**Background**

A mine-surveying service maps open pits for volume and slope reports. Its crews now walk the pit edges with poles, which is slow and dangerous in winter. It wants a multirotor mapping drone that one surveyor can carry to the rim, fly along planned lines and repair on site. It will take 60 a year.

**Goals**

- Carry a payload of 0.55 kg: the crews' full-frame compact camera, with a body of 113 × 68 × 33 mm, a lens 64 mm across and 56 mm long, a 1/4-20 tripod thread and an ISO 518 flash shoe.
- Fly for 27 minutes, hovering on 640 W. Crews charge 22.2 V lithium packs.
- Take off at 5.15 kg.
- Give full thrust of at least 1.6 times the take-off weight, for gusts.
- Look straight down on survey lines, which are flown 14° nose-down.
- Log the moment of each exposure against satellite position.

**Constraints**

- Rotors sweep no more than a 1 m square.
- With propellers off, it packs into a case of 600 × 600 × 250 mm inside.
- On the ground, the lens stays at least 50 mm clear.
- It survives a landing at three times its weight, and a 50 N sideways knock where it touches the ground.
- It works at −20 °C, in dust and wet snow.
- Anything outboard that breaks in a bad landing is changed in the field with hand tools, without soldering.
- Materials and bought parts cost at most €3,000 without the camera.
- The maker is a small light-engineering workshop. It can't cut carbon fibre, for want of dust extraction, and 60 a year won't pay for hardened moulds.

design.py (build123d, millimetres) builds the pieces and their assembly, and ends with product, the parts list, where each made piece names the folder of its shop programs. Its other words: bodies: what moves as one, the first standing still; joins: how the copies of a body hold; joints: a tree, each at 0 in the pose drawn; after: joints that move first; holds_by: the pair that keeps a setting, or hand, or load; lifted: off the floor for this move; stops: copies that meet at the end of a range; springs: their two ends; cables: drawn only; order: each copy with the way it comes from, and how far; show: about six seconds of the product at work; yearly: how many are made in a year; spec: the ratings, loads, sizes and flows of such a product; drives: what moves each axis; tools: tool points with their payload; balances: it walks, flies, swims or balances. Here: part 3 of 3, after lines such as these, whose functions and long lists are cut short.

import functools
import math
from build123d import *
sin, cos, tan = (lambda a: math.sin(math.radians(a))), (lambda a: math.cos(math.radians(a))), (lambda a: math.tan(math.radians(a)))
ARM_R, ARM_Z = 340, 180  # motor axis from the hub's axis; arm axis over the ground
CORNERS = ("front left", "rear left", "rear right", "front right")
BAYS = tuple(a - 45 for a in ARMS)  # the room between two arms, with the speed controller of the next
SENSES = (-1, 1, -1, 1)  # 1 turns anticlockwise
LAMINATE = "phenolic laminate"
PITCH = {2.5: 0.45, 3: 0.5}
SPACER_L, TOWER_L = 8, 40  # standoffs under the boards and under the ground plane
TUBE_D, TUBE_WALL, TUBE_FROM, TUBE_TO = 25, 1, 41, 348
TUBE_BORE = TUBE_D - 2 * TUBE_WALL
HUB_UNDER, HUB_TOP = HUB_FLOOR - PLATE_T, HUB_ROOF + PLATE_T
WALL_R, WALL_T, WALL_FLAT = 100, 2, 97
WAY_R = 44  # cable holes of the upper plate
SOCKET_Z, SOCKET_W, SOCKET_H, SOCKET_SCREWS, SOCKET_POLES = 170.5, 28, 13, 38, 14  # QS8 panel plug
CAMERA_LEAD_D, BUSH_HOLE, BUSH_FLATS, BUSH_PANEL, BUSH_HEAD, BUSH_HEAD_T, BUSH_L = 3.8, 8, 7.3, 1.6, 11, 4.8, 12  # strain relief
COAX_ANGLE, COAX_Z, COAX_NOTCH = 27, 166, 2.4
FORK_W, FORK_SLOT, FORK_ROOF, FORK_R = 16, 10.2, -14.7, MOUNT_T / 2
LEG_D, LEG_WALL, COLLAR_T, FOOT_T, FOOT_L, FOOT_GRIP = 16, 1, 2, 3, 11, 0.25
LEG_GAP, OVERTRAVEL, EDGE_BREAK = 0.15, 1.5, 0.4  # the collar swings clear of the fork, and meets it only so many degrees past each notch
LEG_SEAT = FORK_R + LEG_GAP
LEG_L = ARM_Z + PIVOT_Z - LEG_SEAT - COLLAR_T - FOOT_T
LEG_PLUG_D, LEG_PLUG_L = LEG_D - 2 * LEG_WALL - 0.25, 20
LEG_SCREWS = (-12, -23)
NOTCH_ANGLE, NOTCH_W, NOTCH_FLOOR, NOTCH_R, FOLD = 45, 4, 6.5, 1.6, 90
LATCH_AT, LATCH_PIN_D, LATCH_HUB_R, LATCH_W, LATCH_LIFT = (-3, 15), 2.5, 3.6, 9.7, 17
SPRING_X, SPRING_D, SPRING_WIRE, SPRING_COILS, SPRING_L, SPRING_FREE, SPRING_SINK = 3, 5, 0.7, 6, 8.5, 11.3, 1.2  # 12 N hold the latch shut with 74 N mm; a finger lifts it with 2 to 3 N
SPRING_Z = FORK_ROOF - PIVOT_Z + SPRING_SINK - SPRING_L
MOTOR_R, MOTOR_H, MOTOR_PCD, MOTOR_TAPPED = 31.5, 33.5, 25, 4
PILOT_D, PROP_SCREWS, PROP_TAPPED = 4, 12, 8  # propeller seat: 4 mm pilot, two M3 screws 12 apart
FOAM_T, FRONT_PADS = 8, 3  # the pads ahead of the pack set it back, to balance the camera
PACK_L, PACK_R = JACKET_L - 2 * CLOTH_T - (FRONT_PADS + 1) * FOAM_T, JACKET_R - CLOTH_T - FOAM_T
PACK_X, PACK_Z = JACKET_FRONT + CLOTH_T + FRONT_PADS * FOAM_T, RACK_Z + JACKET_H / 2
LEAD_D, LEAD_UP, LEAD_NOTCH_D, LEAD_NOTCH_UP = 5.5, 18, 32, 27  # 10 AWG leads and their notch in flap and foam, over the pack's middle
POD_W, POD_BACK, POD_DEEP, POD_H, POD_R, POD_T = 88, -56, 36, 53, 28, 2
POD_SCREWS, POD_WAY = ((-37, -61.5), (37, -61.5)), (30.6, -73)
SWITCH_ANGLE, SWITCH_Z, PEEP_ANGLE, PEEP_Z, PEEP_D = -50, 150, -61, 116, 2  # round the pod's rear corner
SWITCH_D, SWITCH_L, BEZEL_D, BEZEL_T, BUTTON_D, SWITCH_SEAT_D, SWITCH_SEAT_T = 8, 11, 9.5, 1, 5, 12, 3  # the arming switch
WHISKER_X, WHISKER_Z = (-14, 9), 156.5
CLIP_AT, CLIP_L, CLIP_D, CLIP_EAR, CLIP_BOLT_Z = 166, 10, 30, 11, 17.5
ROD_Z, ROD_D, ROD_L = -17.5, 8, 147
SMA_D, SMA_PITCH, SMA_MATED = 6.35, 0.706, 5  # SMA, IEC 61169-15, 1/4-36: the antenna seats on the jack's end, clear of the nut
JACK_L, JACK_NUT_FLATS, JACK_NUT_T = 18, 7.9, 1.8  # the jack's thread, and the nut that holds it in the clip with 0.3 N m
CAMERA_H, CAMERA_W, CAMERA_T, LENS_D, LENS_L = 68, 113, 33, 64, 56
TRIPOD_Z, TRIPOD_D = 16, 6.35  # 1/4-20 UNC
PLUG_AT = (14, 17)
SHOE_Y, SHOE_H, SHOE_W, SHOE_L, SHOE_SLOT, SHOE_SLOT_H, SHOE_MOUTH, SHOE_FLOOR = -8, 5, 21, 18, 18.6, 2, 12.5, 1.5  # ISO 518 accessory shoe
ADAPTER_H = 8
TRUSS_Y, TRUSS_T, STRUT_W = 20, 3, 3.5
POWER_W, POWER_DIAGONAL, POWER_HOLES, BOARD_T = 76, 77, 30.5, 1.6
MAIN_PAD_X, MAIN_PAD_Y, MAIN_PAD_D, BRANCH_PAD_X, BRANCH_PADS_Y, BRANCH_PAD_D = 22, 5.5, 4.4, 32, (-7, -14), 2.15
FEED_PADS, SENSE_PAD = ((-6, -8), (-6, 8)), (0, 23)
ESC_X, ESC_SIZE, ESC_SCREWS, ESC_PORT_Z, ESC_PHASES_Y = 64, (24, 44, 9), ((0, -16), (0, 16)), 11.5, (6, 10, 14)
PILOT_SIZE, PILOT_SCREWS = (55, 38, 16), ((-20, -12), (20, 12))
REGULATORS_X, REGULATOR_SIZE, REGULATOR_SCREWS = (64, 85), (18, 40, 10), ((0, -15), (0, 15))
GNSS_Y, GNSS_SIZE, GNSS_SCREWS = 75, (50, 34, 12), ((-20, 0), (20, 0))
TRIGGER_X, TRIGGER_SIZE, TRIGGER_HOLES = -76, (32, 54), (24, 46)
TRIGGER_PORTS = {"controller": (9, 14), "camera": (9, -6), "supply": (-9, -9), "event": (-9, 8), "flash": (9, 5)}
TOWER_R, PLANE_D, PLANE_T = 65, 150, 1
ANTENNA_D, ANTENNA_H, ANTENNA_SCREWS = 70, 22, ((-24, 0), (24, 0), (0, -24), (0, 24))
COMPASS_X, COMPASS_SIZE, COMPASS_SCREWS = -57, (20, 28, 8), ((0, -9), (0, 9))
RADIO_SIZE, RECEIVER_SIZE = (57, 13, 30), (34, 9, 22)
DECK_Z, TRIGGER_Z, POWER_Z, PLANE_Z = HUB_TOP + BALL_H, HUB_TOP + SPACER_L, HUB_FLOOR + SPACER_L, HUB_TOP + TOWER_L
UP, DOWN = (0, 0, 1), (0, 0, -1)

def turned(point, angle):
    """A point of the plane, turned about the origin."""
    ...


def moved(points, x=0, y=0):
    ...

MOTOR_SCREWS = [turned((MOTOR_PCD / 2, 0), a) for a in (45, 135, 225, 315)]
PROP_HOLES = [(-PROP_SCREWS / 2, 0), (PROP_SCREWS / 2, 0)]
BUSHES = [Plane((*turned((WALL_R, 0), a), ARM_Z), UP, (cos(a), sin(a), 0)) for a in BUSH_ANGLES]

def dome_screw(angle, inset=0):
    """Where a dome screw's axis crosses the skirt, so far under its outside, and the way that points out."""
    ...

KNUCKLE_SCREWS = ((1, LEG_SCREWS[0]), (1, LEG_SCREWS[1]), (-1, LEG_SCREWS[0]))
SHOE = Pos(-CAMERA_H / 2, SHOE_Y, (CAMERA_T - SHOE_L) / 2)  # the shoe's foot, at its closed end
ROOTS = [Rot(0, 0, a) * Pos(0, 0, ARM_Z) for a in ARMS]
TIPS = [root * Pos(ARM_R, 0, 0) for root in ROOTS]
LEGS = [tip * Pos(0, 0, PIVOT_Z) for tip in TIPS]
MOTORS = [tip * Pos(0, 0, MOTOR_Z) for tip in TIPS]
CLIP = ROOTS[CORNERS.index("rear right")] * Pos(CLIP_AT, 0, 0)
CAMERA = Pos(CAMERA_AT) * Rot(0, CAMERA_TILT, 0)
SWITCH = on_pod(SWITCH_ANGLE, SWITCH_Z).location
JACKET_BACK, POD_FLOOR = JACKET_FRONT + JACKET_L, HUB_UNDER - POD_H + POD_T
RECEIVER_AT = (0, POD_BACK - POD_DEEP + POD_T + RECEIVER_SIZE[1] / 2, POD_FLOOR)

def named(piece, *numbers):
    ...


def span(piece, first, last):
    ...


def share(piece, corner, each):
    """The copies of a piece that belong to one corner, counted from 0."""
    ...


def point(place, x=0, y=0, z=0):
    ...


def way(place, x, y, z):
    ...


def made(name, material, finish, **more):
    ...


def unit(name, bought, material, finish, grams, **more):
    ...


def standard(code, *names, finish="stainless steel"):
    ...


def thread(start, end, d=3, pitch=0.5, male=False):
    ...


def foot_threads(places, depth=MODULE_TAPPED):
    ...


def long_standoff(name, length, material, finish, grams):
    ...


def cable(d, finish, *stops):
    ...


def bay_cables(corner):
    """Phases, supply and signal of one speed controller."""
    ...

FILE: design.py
def harness():
    board, trigger = POWER_Z + BOARD_T, TRIGGER_Z + BOARD_T
    port = {name: (TRIGGER_X + x, y) for name, (x, y) in TRIGGER_PORTS.items()}
    (nose, flank), (near, far) = (PILOT_SIZE[0] / 2, PILOT_SIZE[1] / 2), REGULATORS_X
    regulator_top, gnss_top = HUB_TOP + REGULATOR_SIZE[2], HUB_TOP + GNSS_SIZE[2]
    radio_top, receiver_top, receiver_y = POD_FLOOR + RADIO_SIZE[2], POD_FLOOR + RECEIVER_SIZE[2], RECEIVER_AT[1]
    lead_z, outside = PACK_Z + LEAD_UP, POD_BACK - POD_DEEP - 6
    receiver, coax, switch, radio = moved([turned((2.7, 0), a) for a in (0, 80, 135, 185)], *POD_WAY)  # side by side in the pod's grommet
    leads = [each for corner in range(4) for each in bay_cables(corner)]
    for side, finish in ((-1, "red rubber"), (1, "black rubber")):
        y, pad_y = side * SOCKET_POLES / 2, side * MAIN_PAD_Y
        leads.append(cable(LEAD_D, "black rubber", (PACK_X + PACK_L, y, lead_z), (JACKET_BACK + 17, y, lead_z), (JACKET_BACK + 17, y, SOCKET_Z), (WALL_R + 20, y, SOCKET_Z)))
        leads.append(cable(LEAD_D, finish, (WALL_R - 10, y, SOCKET_Z), (83.5, y, SOCKET_Z), (63, y, 188.6), (MAIN_PAD_X, pad_y, 188.6), (MAIN_PAD_X, pad_y, board)))
    for (x, y), side, regulator, z in zip(FEED_PADS, (-1, 1), REGULATORS_X, (219, 222)):  # each regulator's twin feed
        leads.append(cable(2, "red rubber", (x, y, board), (x, y, 190), (10, side * 1.2, 190), (WAY_R - 0.5, side * 1.2, 190), (WAY_R - 0.5, side * 1.2, 204), (WAY_R - 0.5, side * 6, 211),
                           (WAY_R - 0.5, side * 6, z), (regulator, side * 6, z), (regulator, side * 6, regulator_top)))

    def to_nose(name, side, bush):
        """From a port of the trigger board down through the front grommet and out through a bushing."""
        (x, y), way_x, way_y = port[name], 0.7 - WAY_R, side * (CAMERA_LEAD_D / 2 + 0.05)
        return [(x, y, trigger), (x, y, 229), (way_x + 1.5, side * 5.5, 229), (way_x, side * 4.5, 214), (way_x, way_y, 205), (way_x, way_y, ARM_Z + 2),
                (-61, side * 8.5, ARM_Z + 1), point(bush.location, z=-18), point(bush.location, z=14)]

    def to_pilot(slot, z, x, y, port_x):
        """From the pod's grommet across the hub and up through the left grommet."""
        return [(*slot, z), (12.5 + max(x, 0) / 2, y, z), (x, y, z), (x, y, 204), (port_x, y, 212), (port_x, y, 221), (port_x, -flank, 221)]

    shoe, plug_y = CAMERA * SHOE * Pos(-SHOE_H - ADAPTER_H / 2, 0, SHOE_L), -CAMERA_W / 2 - 6
    return leads + [
        cable(2, "red rubber", (near, -14, regulator_top), (near, -14, 220), (nose, -14, 220)),  # 5 V to the flight controller
        cable(2, "red rubber", (far, -14, regulator_top), (far, -14, 233), (20, -30, 233), (port["supply"][0], -30, 233), (*port["supply"], 226), (*port["supply"], trigger)),  # camera supply
        cable(2, "grey plastic", (*SENSE_PAD, board), (*SENSE_PAD, 190), (0, WAY_R - 1.5, 190), (0, WAY_R - 1.5, 204), (5, WAY_R - 1.5, 212), (5, WAY_R - 1.5, 221), (5, flank, 221)),  # volts and amps
        cable(2, "grey plastic", (-14, flank, 221), (-14, GNSS_Y - 10, 221), (-14, GNSS_Y - 10, gnss_top)),  # position, and 5 V to the receiver
        cable(2, "grey plastic", (-nose, port["controller"][1], 221), (*port["controller"], 221), (*port["controller"], trigger)),  # shutter pulse, and 5 V to the trigger board
        cable(2, "grey plastic", (*port["event"], trigger), (*port["event"], 228), (-56, 56, 228), (-20, GNSS_Y + 8, 228), (-20, GNSS_Y + 8, gnss_top)),  # exposure event
        cable(2.5, "black rubber", (14, GNSS_Y - 10, gnss_top), (14, GNSS_Y - 10, 231), (0, 0, 231), (0, 0, PLANE_Z + PLANE_T)),  # satellite antenna
        cable(2, "grey plastic", (-nose, -15, 222), (-40, -15, 222), (-60, -15, 234), (-82, 0, 234), (-82, 0, 246.5), (COMPASS_X - COMPASS_SIZE[0] / 2, 0, 246.5)),  # compass
        cable(CAMERA_LEAD_D, "black rubber", *to_nose("camera", -1, BUSHES[0]), (-128, -40, 179), (-152, plug_y, 179),
              point(CAMERA, PLUG_AT[0], plug_y, 40), point(CAMERA, PLUG_AT[0], plug_y, PLUG_AT[1] + 4.5)),  # camera: supply, focus and shutter
        cable(CAMERA_LEAD_D, "black rubber", *to_nose("flash", 1, BUSHES[1]), (-160, 4, 175), point(shoe, z=21), point(shoe)),  # flash contact
        cable(2, "grey plastic", (20, -68, radio_top), (20, -68, 143), (*radio, 147), *to_pilot(radio, 188.8, 2.5, -WAY_R, 11)),  # telemetry radio
        cable(2, "grey plastic", (14, receiver_y, receiver_top), (14, receiver_y, 137), (*receiver, 141), *to_pilot(receiver, 191.5, 0, 2.5 - WAY_R, 5)),  # control receiver
        cable(1.6, "grey plastic", point(SWITCH, z=-SWITCH_L), point(SWITCH, z=-31), (switch[0], -60.5, SWITCH_Z), (*switch, SWITCH_Z), *to_pilot(switch, 186, -2.5, -WAY_R, -8)),  # arming switch and lamp
        cable(1.8, "black rubber", (29.5, -68.5, radio_top), (29.5, -68.5, 143), (*coax, 149), (*coax, 171), (28, -56, 171), (36, -49, 164.7), (57, -33, 164.7), (82, -27, 164.7), (82, 30, COAX_Z),
              (*turned((92, 0), COAX_ANGLE), COAX_Z), (*turned((108, 0), COAX_ANGLE), COAX_Z), point(CLIP, -36, 0, ROD_Z), point(CLIP, -CLIP_L / 2 - 9, 0, ROD_Z)),  # rod antenna
        cable(1.2, "light grey plastic", (WHISKER_X[0], receiver_y, receiver_top), (WHISKER_X[0], receiver_y, WHISKER_Z), (WHISKER_X[0], outside, WHISKER_Z), (WHISKER_X[0], outside, 134), (-7, outside, 100)),
        cable(1.2, "light grey plastic", (WHISKER_X[1], receiver_y, receiver_top), (WHISKER_X[1], receiver_y, WHISKER_Z), (WHISKER_X[1], outside, WHISKER_Z), (11, outside, 145), (20, outside, 138),
              (34, outside, 135), (61, outside, 136)),
    ]


ALUMINIUM, CARBON = "aluminium 6061-T6", "#232427 plastic"
MOTOR = "brushless outrunner motor 5608, 360 KV, 25.2 V 30 A, shaft 4"
ARMING = "safety push button 8 mm with lamp and lead, 3.3 V"
STATOR_PARTS = (("Motor base", 1), ("Motor stator", 1), ("Motor windings", 1), ("Motor bearing outer ring", 2))
ROTOR_PARTS = (("Motor bearing inner ring", 2), ("Motor shaft", 1), ("Motor shaft clip", 1), ("Motor bell", 1), ("Motor magnet ring", 1), ("Motor rim", 1))
LEG_PARTS = (("Leg knuckle", 1), ("Leg plug", 1), ("Leg tube", 1), ("Foot", 1), ("Leg screw", len(KNUCKLE_SCREWS)))
PROPELLER_NAMES = ("Clockwise propeller-1", "Anticlockwise propeller-1", "Clockwise propeller-2", "Anticlockwise propeller-2")
EACH = list(enumerate(CORNERS))


def shares(parts, corner):
    return [copy for piece, each in parts for copy in share(piece, corner, each)]

def put(copies, source=None, travel=20):
    step = {"put": [copies] if isinstance(copies, str) else copies}
    return {**step, "from": list(source), "travel": travel} if source else step


def group(name, *steps):
    return {"group": name, "steps": list(steps)}


def arm_steps(k):
    n, root = k + 1, ROOTS[k]
    return [group(f"arm {n}", put(f"Arm tube-{n}"), put(f"Root sleeve-{n}", way(root, -1, 0, 0), 60)), put(f"@arm {n}", way(root, 1, 0, 0), 80)]


def tip_steps(k):
    n, tip = k + 1, TIPS[k]
    out, back, left, right = way(tip, 1, 0, 0), way(tip, -1, 0, 0), way(tip, 0, 1, 0), way(tip, 0, -1, 0)
    screws, washers, ends = share("Leg screw", k, 3), share("Pivot washer", k, 2), share("Pivot screw", k, 2)
    return [
        group(f"leg {n}", put(f"Leg tube-{n}"), put(f"Leg plug-{n}", UP, 30), put(f"Foot-{n}", DOWN), put(f"Leg knuckle-{n}", UP, 30), put(screws[:2], out), put(screws[2], back)),
        group(f"tip {n}", put(f"Motor mount-{n}"), put(shares(STATOR_PARTS + ROTOR_PARTS, k), UP), put(share("Motor screw", k, 4), DOWN),
              put(f"Latch spring-{n}", DOWN, 35), put(f"Leg latch-{n}", DOWN, 35), put(f"Latch pin-{n}", left),
              put(f"@leg {n}", way(tip, -cos(NOTCH_ANGLE), 0, -sin(NOTCH_ANGLE)), 40), put(f"Pivot pin-{n}", left),
              put(washers[0], right), put(washers[1], left), put(ends[0], right), put(ends[1], left)),
        put(f"@tip {n}", out, 40), put(f"Motor plug-{n}", out, 90), put(f"Tip plug-{n}", out, 40),
        put(f"Cross bolt-{n}", right, 45), put(f"Cross nut-{n}", left), put(f"Pinch bolt-{n}", left, 45), put(f"Pinch nut-{n}", right)]


def grommets(*numbers):
    return put(named("Grommet", *numbers), UP, 10)


AHEAD, BEHIND, LEFT, RIGHT = (-1, 0, 0), (1, 0, 0), (0, -1, 0), (0, 1, 0)
ORDER = [
    put("Lower plate-1"), put(span("Pod nut", 1, 2), UP), grommets(5),
    put(span("Rack post", 1, 4), DOWN), put(span("Rack screw", 1, 4), UP),
    group("yoke", put("Camera yoke-1"), put("Cross bar-3", DOWN), put(span("Yoke screw", 3, 4), UP), put(span("Camera damper", 1, 4), UP, 10)),
    put("@yoke", DOWN), put("Cross bar-2", DOWN), put(span("Yoke screw", 1, 2), UP),
    put(span("Speed controller", 1, 4) + span("Board standoff", 1, 4), UP), put(span("Speed controller screw", 1, 8) + span("Standoff screw", 1, 4), DOWN),
    put("Power board-1", UP), put(span("Board screw", 1, 4), UP), put("Battery socket-1", UP),  # board, leads and socket are soldered together and tested on the bench
    put(span("Root saddle", 1, 8), UP, 25), put(span("Saddle screw", 1, 16), DOWN),
    group("wall", put("Hub wall-1"), put(span("Wall insert", 1, 4), UP), put(span("Wall insert", 5, 6), BEHIND), put(span("Wall insert", 7, 16), DOWN)),
    put("@wall", UP, 50), put(span("Wall screw", 1, 10), DOWN), put(span("Socket screw", 1, 2), BEHIND),
    *[put(f"Cord bushing-{k + 1}", way(bush.location, 0, 0, 1)) for k, bush in enumerate(BUSHES)],
    group("pod", put("Radio pod-1"), put(["Telemetry radio-1", "Control receiver-1"], UP, 60),
          put(["Arming switch-1", "Arming button-1"], way(SWITCH, 0, 0, 1)), put("Switch nut-1", way(SWITCH, 0, 0, -1), 10)),
    put("@pod", DOWN, 90), put(span("Pod screw", 1, 2), DOWN, 60),
    *[step for k in range(4) for step in arm_steps(k)], put(span("Root screw", 1, 4), DOWN),
    group("top", put("Upper plate-1"), grommets(1, 2, 3, 4), put(span("Deck damper", 1, 4), UP, 10), put(span("Root clamp", 1, 8), DOWN), put(span("Clamp screw", 1, 8), UP),
          put(span("Board standoff", 5, 8) + span("Antenna standoff", 1, 4) + ["Avionics regulator-1", "Camera regulator-1", "Satellite receiver-1"], UP),
          put(span("Standoff screw", 5, 8) + span("Antenna standoff screw", 1, 4) + span("Module screw", 1, 6), DOWN)),
    put("@top", UP, 30), put(span("Clamp bolt", 1, 16), UP, 45),
    group("clip", put("Antenna clip-1"), put("Antenna jack-1", way(CLIP, -1, 0, 0)), put("Jack nut-1", way(CLIP, 1, 0, 0)), put("Rod antenna-1", way(CLIP, 1, 0, 0))),
    put("@clip", way(CLIP, 1, 0, 0), 200), put("Clip bolt-1", way(CLIP, 0, -1, 0)), put("Clip nut-1", way(CLIP, 0, 1, 0)),
    *[step for k in range(4) for step in tip_steps(k)],
    put("Camera truss-1", LEFT), put(["Cross bar-1", *span("Truss tie", 1, 2)], RIGHT), put(span("Truss screw", 1, 5), LEFT), put("Camera truss-2", RIGHT), put(span("Truss screw", 6, 10), RIGHT),
    put("Rack floor-1", DOWN), put(span("Rack screw", 5, 10), DOWN),
    put("Camera cradle-1", UP, 70),
    group("camera", put("Camera-1"), put("Shoe adapter-1", way(CAMERA, 0, 0, 1))),
    put("@camera", way(CAMERA, -1, 0, 0), 90), put("Tripod screw-1", way(CAMERA, 1, 0, 0), 12), put("Camera plug-1", LEFT),
    group("autopilot", put("Controller deck-1"), put("Flight controller-1", UP), put(span("Module screw", 7, 8), DOWN)),
    put("@autopilot", UP, 45), put("Trigger board-1", UP, 45), put(span("Board screw", 5, 8), UP),
    group("ring", put("Dome ring-1"), *[put(f"Ring insert-{k + 1}", dome_screw(b)[1]) for k, b in enumerate(BAYS)], put("Dome gasket-1", UP)),
    put("@ring", UP, 60), put(span("Ring screw", 1, 4), UP),
    group("antenna", put("Ground plane-1"), put(["Satellite antenna-1", "Compass-1"], UP), put(span("Ground plane screw", 1, 6), DOWN)),
    put("@antenna", UP), put(span("Antenna standoff screw", 5, 8), UP),
    put("Dome-1", UP, 80), *[put(f"Dome screw-{k + 1}", dome_screw(b)[1]) for k, b in enumerate(BAYS)],
    group("pack", put("Jacket sleeve-1"), put(span("Foam top", 1, 2) + span("Foam side", 1, 2), BEHIND, 230), put("Jacket nose-1", AHEAD),
          *[put(f"Foam pad-{n}", BEHIND, 240) for n in range(1, FRONT_PADS + 1)], put("Battery-1", BEHIND, 220), put(f"Foam pad-{FRONT_PADS + 1}", BEHIND), put("Jacket flap-1", BEHIND),
          put(span("Hook patch", 1, 2), UP), put(span("Flap tab", 1, 2), (1, 0, 1))),
    group("strap", put("Battery strap-1"), put(span("Hook patch", 3, 4), UP, 30)),
    put("@pack", BEHIND, 220), {"put": ["@strap"], "in_place": "tied"}, put("Battery plug-1", BEHIND),
    put(span("Propeller riser", 1, 4), UP), put(list(PROPELLER_NAMES), UP), put(span("Propeller cap", 1, 4), UP), put(span("Propeller screw", 1, 8), UP, 35),
]

product = {
    "name": "Survey quadcopter",
    "yearly": 60,
    "pieces": {
        **made("Upper plate", LAMINATE, CARBON), **made("Controller deck", LAMINATE, CARBON),
        **made("Lower plate", ALUMINIUM, "black anodised"), **made("Rack floor", ALUMINIUM, "black anodised"), **made("Camera yoke", ALUMINIUM, "black anodised"),
        **made("Leg tube", ALUMINIUM, "black anodised"), **made("Root saddle", ALUMINIUM, "black anodised"),
        **made("Hub wall", "PA12", "black plastic"), **made("Dome ring", "PA12", "black plastic"), **made("Radio pod", "PA12", "dark grey plastic"),
        **made("Tip plug", "PA12", "black plastic"), **made("Antenna clip", "PA12", "black plastic"), **made("Camera cradle", "PA12", "black plastic"),
        **made("Dome", "ASA", "white plastic"), **made("Dome gasket", "foam", "black foam"),
        **made("Root clamp", ALUMINIUM, "black anodised"), **made("Root sleeve", ALUMINIUM, "aluminium"), **made("Motor mount", ALUMINIUM, "black anodised"),
        **made("Leg knuckle", ALUMINIUM, "dark red anodised"), **made("Propeller riser", ALUMINIUM, "black anodised"), **made("Propeller cap", ALUMINIUM, "black anodised"),
        **made("Leg plug", ALUMINIUM, "aluminium", threads=[thread((-LEG_PLUG_D / 2, 0, z), (LEG_PLUG_D / 2, 0, z), 2.5, PITCH[2.5]) for z in LEG_SCREWS]),
        **made("Leg latch", "aluminium 7075-T6", "black anodised"), **made("Pivot pin", "stainless steel 303", "stainless steel"), **made("Latch spring", "stainless steel 304", "stainless steel"),
        **made("Rack post", ALUMINIUM, "black anodised"), **made("Cross bar", ALUMINIUM, "black anodised"), **made("Camera truss", ALUMINIUM, "aluminium"), **made("Ground plane", ALUMINIUM, "aluminium"),
        **made("Jacket sleeve", "fabric", "#2c2f4e fabric"), **made("Jacket nose", "fabric", "#2c2f4e fabric"), **made("Jacket flap", "fabric", "#2c2f4e fabric"), **made("Battery strap", "fabric", "#302e2c fabric"),
        **made("Flap tab", "fabric", "#2c2f4e fabric"), **made("Hook patch", "fabric", "#302e2c fabric"),
        **made("Foam top", "foam", "grey foam"), **made("Foam side", "foam", "grey foam"), **made("Foam pad", "foam", "grey foam"),
        **made("Power board", "FR4", "green"), **made("Trigger board", "FR4", "green"),

        **unit("Arm tube", f"roll-wrapped 3K twill carbon fibre tube {TUBE_D} x {TUBE_BORE} x {TUBE_TO - TUBE_FROM}, supplied cut and drilled", "carbon fibre", CARBON, 36),
        **unit("Motor base", MOTOR, "aluminium 7075", "aluminium", 24, threads=foot_threads(MOTOR_SCREWS, MOTOR_TAPPED)),
        **unit("Motor stator", MOTOR, "silicon steel", "dark grey steel", 58), **unit("Motor windings", MOTOR, "copper", "copper", 42),
        **unit("Motor bearing outer ring", MOTOR, "bearing steel", "steel", 1.7), **unit("Motor bearing inner ring", MOTOR, "bearing steel", "steel", 0.7),
        **unit("Motor shaft", MOTOR, "hardened steel", "steel", 5.4), **unit("Motor shaft clip", MOTOR, "spring steel", "blackened steel", 0.1),
        **unit("Motor bell", MOTOR, "aluminium 7075", "chrome", 16, threads=[thread((x, y, MOTOR_H), (x, y, MOTOR_H - PROP_TAPPED)) for x, y in PROP_HOLES]),
        **unit("Motor magnet ring", MOTOR, "steel and neodymium", "blackened steel", 44), **unit("Motor rim", MOTOR, "aluminium 7075", "chrome", 6),
        **unit("Clockwise propeller", "carbon propeller 16 x 5.4, clockwise", "carbon fibre", CARBON, 26),
        **unit("Anticlockwise propeller", "carbon propeller 16 x 5.4, anticlockwise", "carbon fibre", CARBON, 26),
        **unit("Battery", "lithium polymer battery pack 6S 22.2 V 16 Ah 15C, with protection board and thermistor", "lithium polymer", "black plastic", 1900),
        **unit("Battery socket", "QS8 panel connector 150 A", "PA6 and brass", "black plastic", 16), **unit("Battery plug", "QS8 anti-spark plug 150 A", "PA6 and brass", "black plastic", 16),
        **unit("Motor plug", "MT60 three-pole connector pair, 30 A, 60 A peak", "PA6 and brass", "yellow plastic", 9),
        **unit("Cord bushing", "strain relief bushing, hole 8 x 7.3, round cord 3.8", "PA6", "black plastic", 0.54),
        **unit("Speed controller", "brushless speed controller 40 A, 6S, with current limit, aluminium case", "aluminium", "black anodised", 32, threads=foot_threads(ESC_SCREWS)),
        **unit("Flight controller", "flight controller with gyros, accelerometers and barometer, 5 V 2 W", "plastic", "black plastic", 38, threads=foot_threads(PILOT_SCREWS)),
        **unit("Avionics regulator", "step-down regulator 5 V 5 A, input to 60 V", "aluminium", "blue anodised", 16, threads=foot_threads(REGULATOR_SCREWS)),
        **unit("Camera regulator", "step-down regulator 5 V 3 A, input to 60 V", "aluminium", "blue anodised", 16, threads=foot_threads(REGULATOR_SCREWS)),
        **unit("Satellite receiver", "dual-band GNSS receiver with logger and event input, 5 V 1 W", "aluminium", "aluminium", 35, threads=foot_threads(GNSS_SCREWS)),
        **unit("Satellite antenna", "dual-band GNSS patch antenna 70 mm", "plastic and ceramic", "light grey plastic", 75, threads=foot_threads(ANTENNA_SCREWS)),
        **unit("Compass", "magnetometer module 5 V", "plastic", "black plastic", 6, threads=foot_threads(COMPASS_SCREWS)),
        **unit("Telemetry radio", "telemetry radio modem 868 MHz, 5 V 2 W", "aluminium", "aluminium", 20),
        **unit("Control receiver", "radio control receiver 2.4 GHz with two whisker aerials, 5 V", "plastic", "black plastic", 10),
        **unit("Antenna jack", "SMA bulkhead jack", "brass", "gold", 3, threads=[thread((0, 0, 0), (0, 0, -JACK_L), SMA_D, SMA_PITCH, True)]),
        **unit("Jack nut", "thin panel nut 1/4-36, hexagon 7.9, 1.8 thick, brass", "brass", "nickel", 0.39, threads=[thread((0, 0, 0), (0, 0, JACK_NUT_T), SMA_D, SMA_PITCH)]),
        **unit("Rod antenna", "rod antenna 868 MHz, SMA", "plastic", "black plastic", 12, threads=[thread((0, 0, 0), (0, 0, SMA_MATED), SMA_D, SMA_PITCH)]),
        **unit("Camera", "full-frame compact camera with 35 mm lens, 5 V 3 W", "magnesium and glass", "black paint", 490, threads=[thread((CAMERA_H / 2, 0, TRIPOD_Z), (CAMERA_H / 2 - 6.5, 0, TRIPOD_Z), TRIPOD_D, 1.27)]),
        **unit("Camera plug", "angled multi-terminal camera plug", "plastic", "light grey plastic", 3),
        **unit("Shoe adapter", "hot shoe adapter ISO 518 with sync lead", "plastic", "black plastic", 6),
        **unit("Arming switch", ARMING, "brass", "blackened steel", 3, threads=[thread((0, 0, 0), (0, 0, -SWITCH_L), SWITCH_D, 0.75, True)]), **unit("Arming button", ARMING, "plastic", "white plastic", 0.1),
        **unit("Switch nut", "panel nut M8 x 0.75", "brass", "brass", 0.6, threads=[thread((0, 0, -SWITCH_SEAT_T), (0, 0, -SWITCH_SEAT_T - 2), SWITCH_D, 0.75)]),
        **unit("Tripod screw", "camera screw 1/4-20 x 8", "stainless steel", "stainless steel", 4, threads=[thread((0, 0, 0), (0, 0, -8), TRIPOD_D, 1.27, True)]),
        **unit("Foot", "tube end plug or cap, plug for tube dia. 16 x 1-2", "polyethylene", "black plastic", 1),
        **unit("Grommet", "cable grommet, bore 8, groove 12 x 2, flanges 15 x 2.5", "rubber", "black rubber", 1),
        **unit("Deck damper", "hollow damping ball 12 x 8 for 6 mm holes in 2 mm plates, 0.5 N/mm", "silicone, 30 shore a", "blue rubber", 0.6),
        **unit("Camera damper", "hollow damping ball 12 x 8 for 6 mm holes in 3 mm plates, 2.4 N/mm", "silicone, 45 shore a", "black rubber", 0.8),
        **unit("Board standoff", "hexagon standoff M3 x 8, female-female, 5.5 across flats, brass", "brass", "brass", 1.3, threads=[thread((0, 0, 0), (0, 0, SPACER_L))]),
        **long_standoff("Antenna standoff", TOWER_L, "brass", "brass", 8.2), **long_standoff("Truss tie", 2 * TRUSS_Y, "aluminium", "black anodised", 2.6),

        # Screws without a lock nut are set with medium threadlocker, but for the tripod screw and those in the dome. Clamp and pinch bolts take 0.4 N m.
        **standard("ISO7380 M3x5", "Board screw", "Ground plane screw"),
        **standard("ISO7380 M3x6", "Dome screw", "Socket screw", "Clamp screw", "Speed controller screw", "Standoff screw", "Module screw", "Antenna standoff screw"),
        **standard("ISO7380 M3x8", "Rack screw", "Truss screw", "Pod screw"), **standard("ISO7380 M3x10", "Ring screw"), **standard("ISO7380 M3x12", "Yoke screw"),
        **standard("ISO7380 M3x35", "Cross bolt", "Pinch bolt"),
        **standard("ISO7380 M2.5x5", "Pivot screw"), **standard("ISO7380 M2.5x8", "Leg screw"), **standard("ISO7380 M2.5x16", "Clip bolt"),
        **standard("ISO4762 M3x6", "Motor screw", "Wall screw"), **standard("ISO4762 M3x8", "Saddle screw"), **standard("ISO4762 M3x12", "Root screw"), **standard("ISO4762 M3x30", "Clamp bolt"),
        **standard("ISO10642 M3x30", "Propeller screw"),
        **standard("ISO10511 M3", "Cross nut", "Pinch nut"), **standard("ISO10511 M2.5", "Clip nut"), **standard("ISO7089 M2.5", "Pivot washer"), **standard("CLINCH M3", "Pod nut"),
        **unit("Latch pin", f"hardened dowel pin ISO 8734 {LATCH_PIN_D} x {FORK_W}, C1", "hardened stainless steel", "stainless steel", 0.6),
        **standard("INSERT M3x4", "Wall insert", "Ring insert", finish="brass"),
    },
    "bodies": {
        "frame": ["Lower plate-1"],
        **{f"{c} rotor": shares((*ROTOR_PARTS, ("Propeller riser", 1), ("Propeller cap", 1), ("Propeller screw", 2)), k) + [PROPELLER_NAMES[k]] for k, c in EACH},
        **{f"{c} leg": shares(LEG_PARTS, k) for k, c in EACH},
        **{f"{c} latch": share("Leg latch", k, 1) for k, c in EACH},
    },
    "joins": [
        *[[f"Root sleeve-{n}", f"Arm tube-{n}", "glue"] for n in range(1, 5)],
        *[[f"Root {half}-{n + 1}", f"Arm tube-{n // 2 + 1}", "clamp"] for half in ("saddle", "clamp") for n in range(8)],
        *[[f"Motor mount-{n}", f"Arm tube-{n}", "clamp"] for n in range(1, 5)],
        *[[f"Latch pin-{n}", f"Motor mount-{n}", "press"] for n in range(1, 5)],
        *[[f"Foot-{n}", f"Leg tube-{n}", "press"] for n in range(1, 5)],
        *[[f"Pod nut-{n}", "Lower plate-1", "press"] for n in (1, 2)],
        *[[copy, host, "press"] for piece, count, host in (("Wall insert", 16, "Hub wall-1"), ("Ring insert", 4, "Dome ring-1")) for copy in span(piece, 1, count)],  # knurled inserts, melted in
        ["Antenna clip-1", "Arm tube-3", "clamp"], ["Dome gasket-1", "Dome ring-1", "glue"], *[[copy, "Hub wall-1", "snap"] for copy in span("Cord bushing", 1, 2)],
        ["Telemetry radio-1", "Radio pod-1", "glue"], ["Control receiver-1", "Radio pod-1", "glue"],  # on peelable mounting tape
        ["Battery plug-1", "Battery socket-1", "press"], ["Camera plug-1", "Camera-1", "press"], ["Shoe adapter-1", "Camera-1", "press"],  # held by their sprung contacts and pulled by hand
        ["Jacket nose-1", "Jacket sleeve-1", "sew"],
        ["Jacket flap-1", "Jacket sleeve-1", "sew"],  # along the bottom only; the two tabs shut the top
        *[[copy, host, "sew"] for copies, host in ((span("Flap tab", 1, 2), "Jacket flap-1"), (span("Hook patch", 1, 2), "Jacket sleeve-1"), (span("Hook patch", 3, 4), "Battery strap-1")) for copy in copies],
        *[[copy, "Jacket sleeve-1", "glue"] for copy in span("Foam top", 1, 2) + span("Foam side", 1, 2)],
        ["Foam pad-1", "Jacket nose-1", "glue"], [f"Foam pad-{FRONT_PADS + 1}", "Jacket flap-1", "glue"],
        ["Battery strap-1", "Rack post-2", "tie"], ["Battery strap-1", "Rack post-3", "tie"],  # looped, and shut by its hook patches
    ],
    "joints": [
        *[{"name": f"{c} rotor", "type": "hinge", "on": "frame", "moves": f"{c} rotor", "at": point(MOTORS[k]), "axis": [0, 0, 1]} for k, c in EACH],
        *[{"name": f"{c} latch", "type": "hinge", "on": "frame", "moves": f"{c} latch", "at": point(LEGS[k], LATCH_AT[0], 0, LATCH_AT[1]), "axis": way(LEGS[k], 0, -1, 0),
           "range": [0, LATCH_LIFT]} for k, c in EACH],
        *[{"name": f"{c} leg", "type": "hinge", "on": "frame", "moves": f"{c} leg", "at": point(LEGS[k]), "axis": way(LEGS[k], 0, 1, 0), "range": [-OVERTRAVEL, FOLD + OVERTRAVEL],
           "after": {f"{c} latch": LATCH_LIFT}, "holds_by": [f"Leg latch-{k + 1}", f"Leg knuckle-{k + 1}"], "lifted": True} for k, c in EACH],
    ],
    "stops": [
        *[{"joint": f"{c} leg", "at": at, "between": [f"Leg plug-{k + 1}", f"Motor mount-{k + 1}"]} for k, c in EACH for at in (-OVERTRAVEL, FOLD + OVERTRAVEL)],
        *[{"joint": f"{c} latch", "at": at, "between": [f"Leg latch-{k + 1}", f"{other}-{k + 1}"]} for k, c in EACH for at, other in ((0, "Leg knuckle"), (LATCH_LIFT, "Motor mount"))],
    ],
    "springs": [{"copy": f"Latch spring-{k + 1}", "from": [f"{c} latch", point(LEGS[k], SPRING_X, 0, SPRING_Z)], "to": ["frame", point(LEGS[k], SPRING_X, 0, SPRING_Z + SPRING_L)]} for k, c in EACH],
    # 360 rpm a volt give 0.027 N m an ampere: 0.45 N m at 17 A for good, 0.75 N m at the controllers' limit of 28 A; 26 N of thrust at 5800 rpm.
    "drives": [{"joint": f"{c} rotor", "by": [f"Motor stator-{k + 1}", f"Motor magnet ring-{k + 1}"], "rated": 0.45, "peak": 0.75, "speed": 5800 * 6, "brake": False} for k, c in EACH],
    "tools": [{"on": "Camera cradle-1", "at": point(CAMERA), "payload_kg": 0.55}],
    "balances": True,  # it flies
    # Rails
    #   22.2 V (25.2 full): battery, 10 AWG leads, QS8 plug of 150 A (the hard disconnect), power board with its shunts and a 26 V suppressor, which clamps at 42 V.
    #     29 A in hover, 80 A at 26 N a rotor, 112 A with all four controllers at their limit. The pack's own protection cuts a short; the motors have no fuse.
    #   5 V, 5 A: avionics regulator, behind a 2 A fuse of its own, to the flight controller and from there to radios, satellite receiver, compass and trigger board.
    #   5 V, 3 A: camera regulator, behind a 1.5 A fuse of its own, through a 1 A fuse on the trigger board to the camera.
    # Loads and inputs
    #   Each motor: a 40 A speed controller, limited to 28 A, on two 16 AWG leads from the power board; three phase leads through the arm, with a 30 A plug behind its tip.
    #   Each speed controller: one signal lead from the flight controller, which stops the motors when disarmed or when the link is lost. No brakes, no encoders.
    #   Arming switch: a lead to the flight controller's safety input, which keeps all four signals off until it is pressed and cuts them when it is pressed again. Its lamp shows the state; the motors beep.
    #   Pack volts and amps: sense lead from the power board to the flight controller.
    #   Satellite antenna, rod antenna: a coaxial lead each to their receiver and radio. Compass, telemetry radio, control receiver: a lead each to the flight controller.
    #   Focus and shutter: flight controller, trigger board, camera lead. Flash contact: shoe adapter, its lead, trigger board, event input of the satellite receiver.
    # Leads come ready made, and are threaded by their small ends: PicoBlade plugs (6.8 x 3.2 at most) and the radio's MMCX pass the 8 mm holes and grommets; the bushings close round the leads.
    "cables": harness(),
    "order": ORDER,
    "show": [
        {"move": {f"{c} rotor": 360 * SENSES[k] for k, c in EACH}, "seconds": 1},
        {"move": {f"{c} rotor": 2520 * SENSES[k] for k, c in EACH}, "seconds": 2.5, "steady": True},
        {"move": {f"{c} latch": LATCH_LIFT for c in CORNERS}, "seconds": 0.3},
        {"move": {f"{c} leg": FOLD for c in CORNERS}, "seconds": 1},
        {"move": {f"{c} leg": 0 for c in CORNERS}, "seconds": 1},
        {"move": {f"{c} latch": 0 for c in CORNERS}, "seconds": 0.3},
    ],
    "spec": {
        "grams": 5150,
        "volts": 22.2, "watts": 640, "run_hours": 0.45,
        "loads": [  # a rotor's full thrust; one leg's share of a landing at three times the weight; a knock on a foot against its latch
            {"on": "Motor mount-1", "newtons": 26, "way": list(UP), "at": point(MOTORS[0])},
            {"on": "Leg tube-1", "newtons": 40, "way": list(UP), "at": point(LEGS[0], 0, 0, -LEG_SEAT - COLLAR_T - LEG_L)},
            {"on": "Leg tube-2", "newtons": 50, "way": way(LEGS[1], -1, 0, 0), "at": point(LEGS[1], 0, 0, -LEG_SEAT - COLLAR_T - LEG_L)},
        ],
        "mates": [["Motor mount-1", f"PCD {MOTOR_PCD}"], ["Power board-1", f"holes {POWER_HOLES}"], ["Tripod screw-1", "1/4-20"]],
    },
}
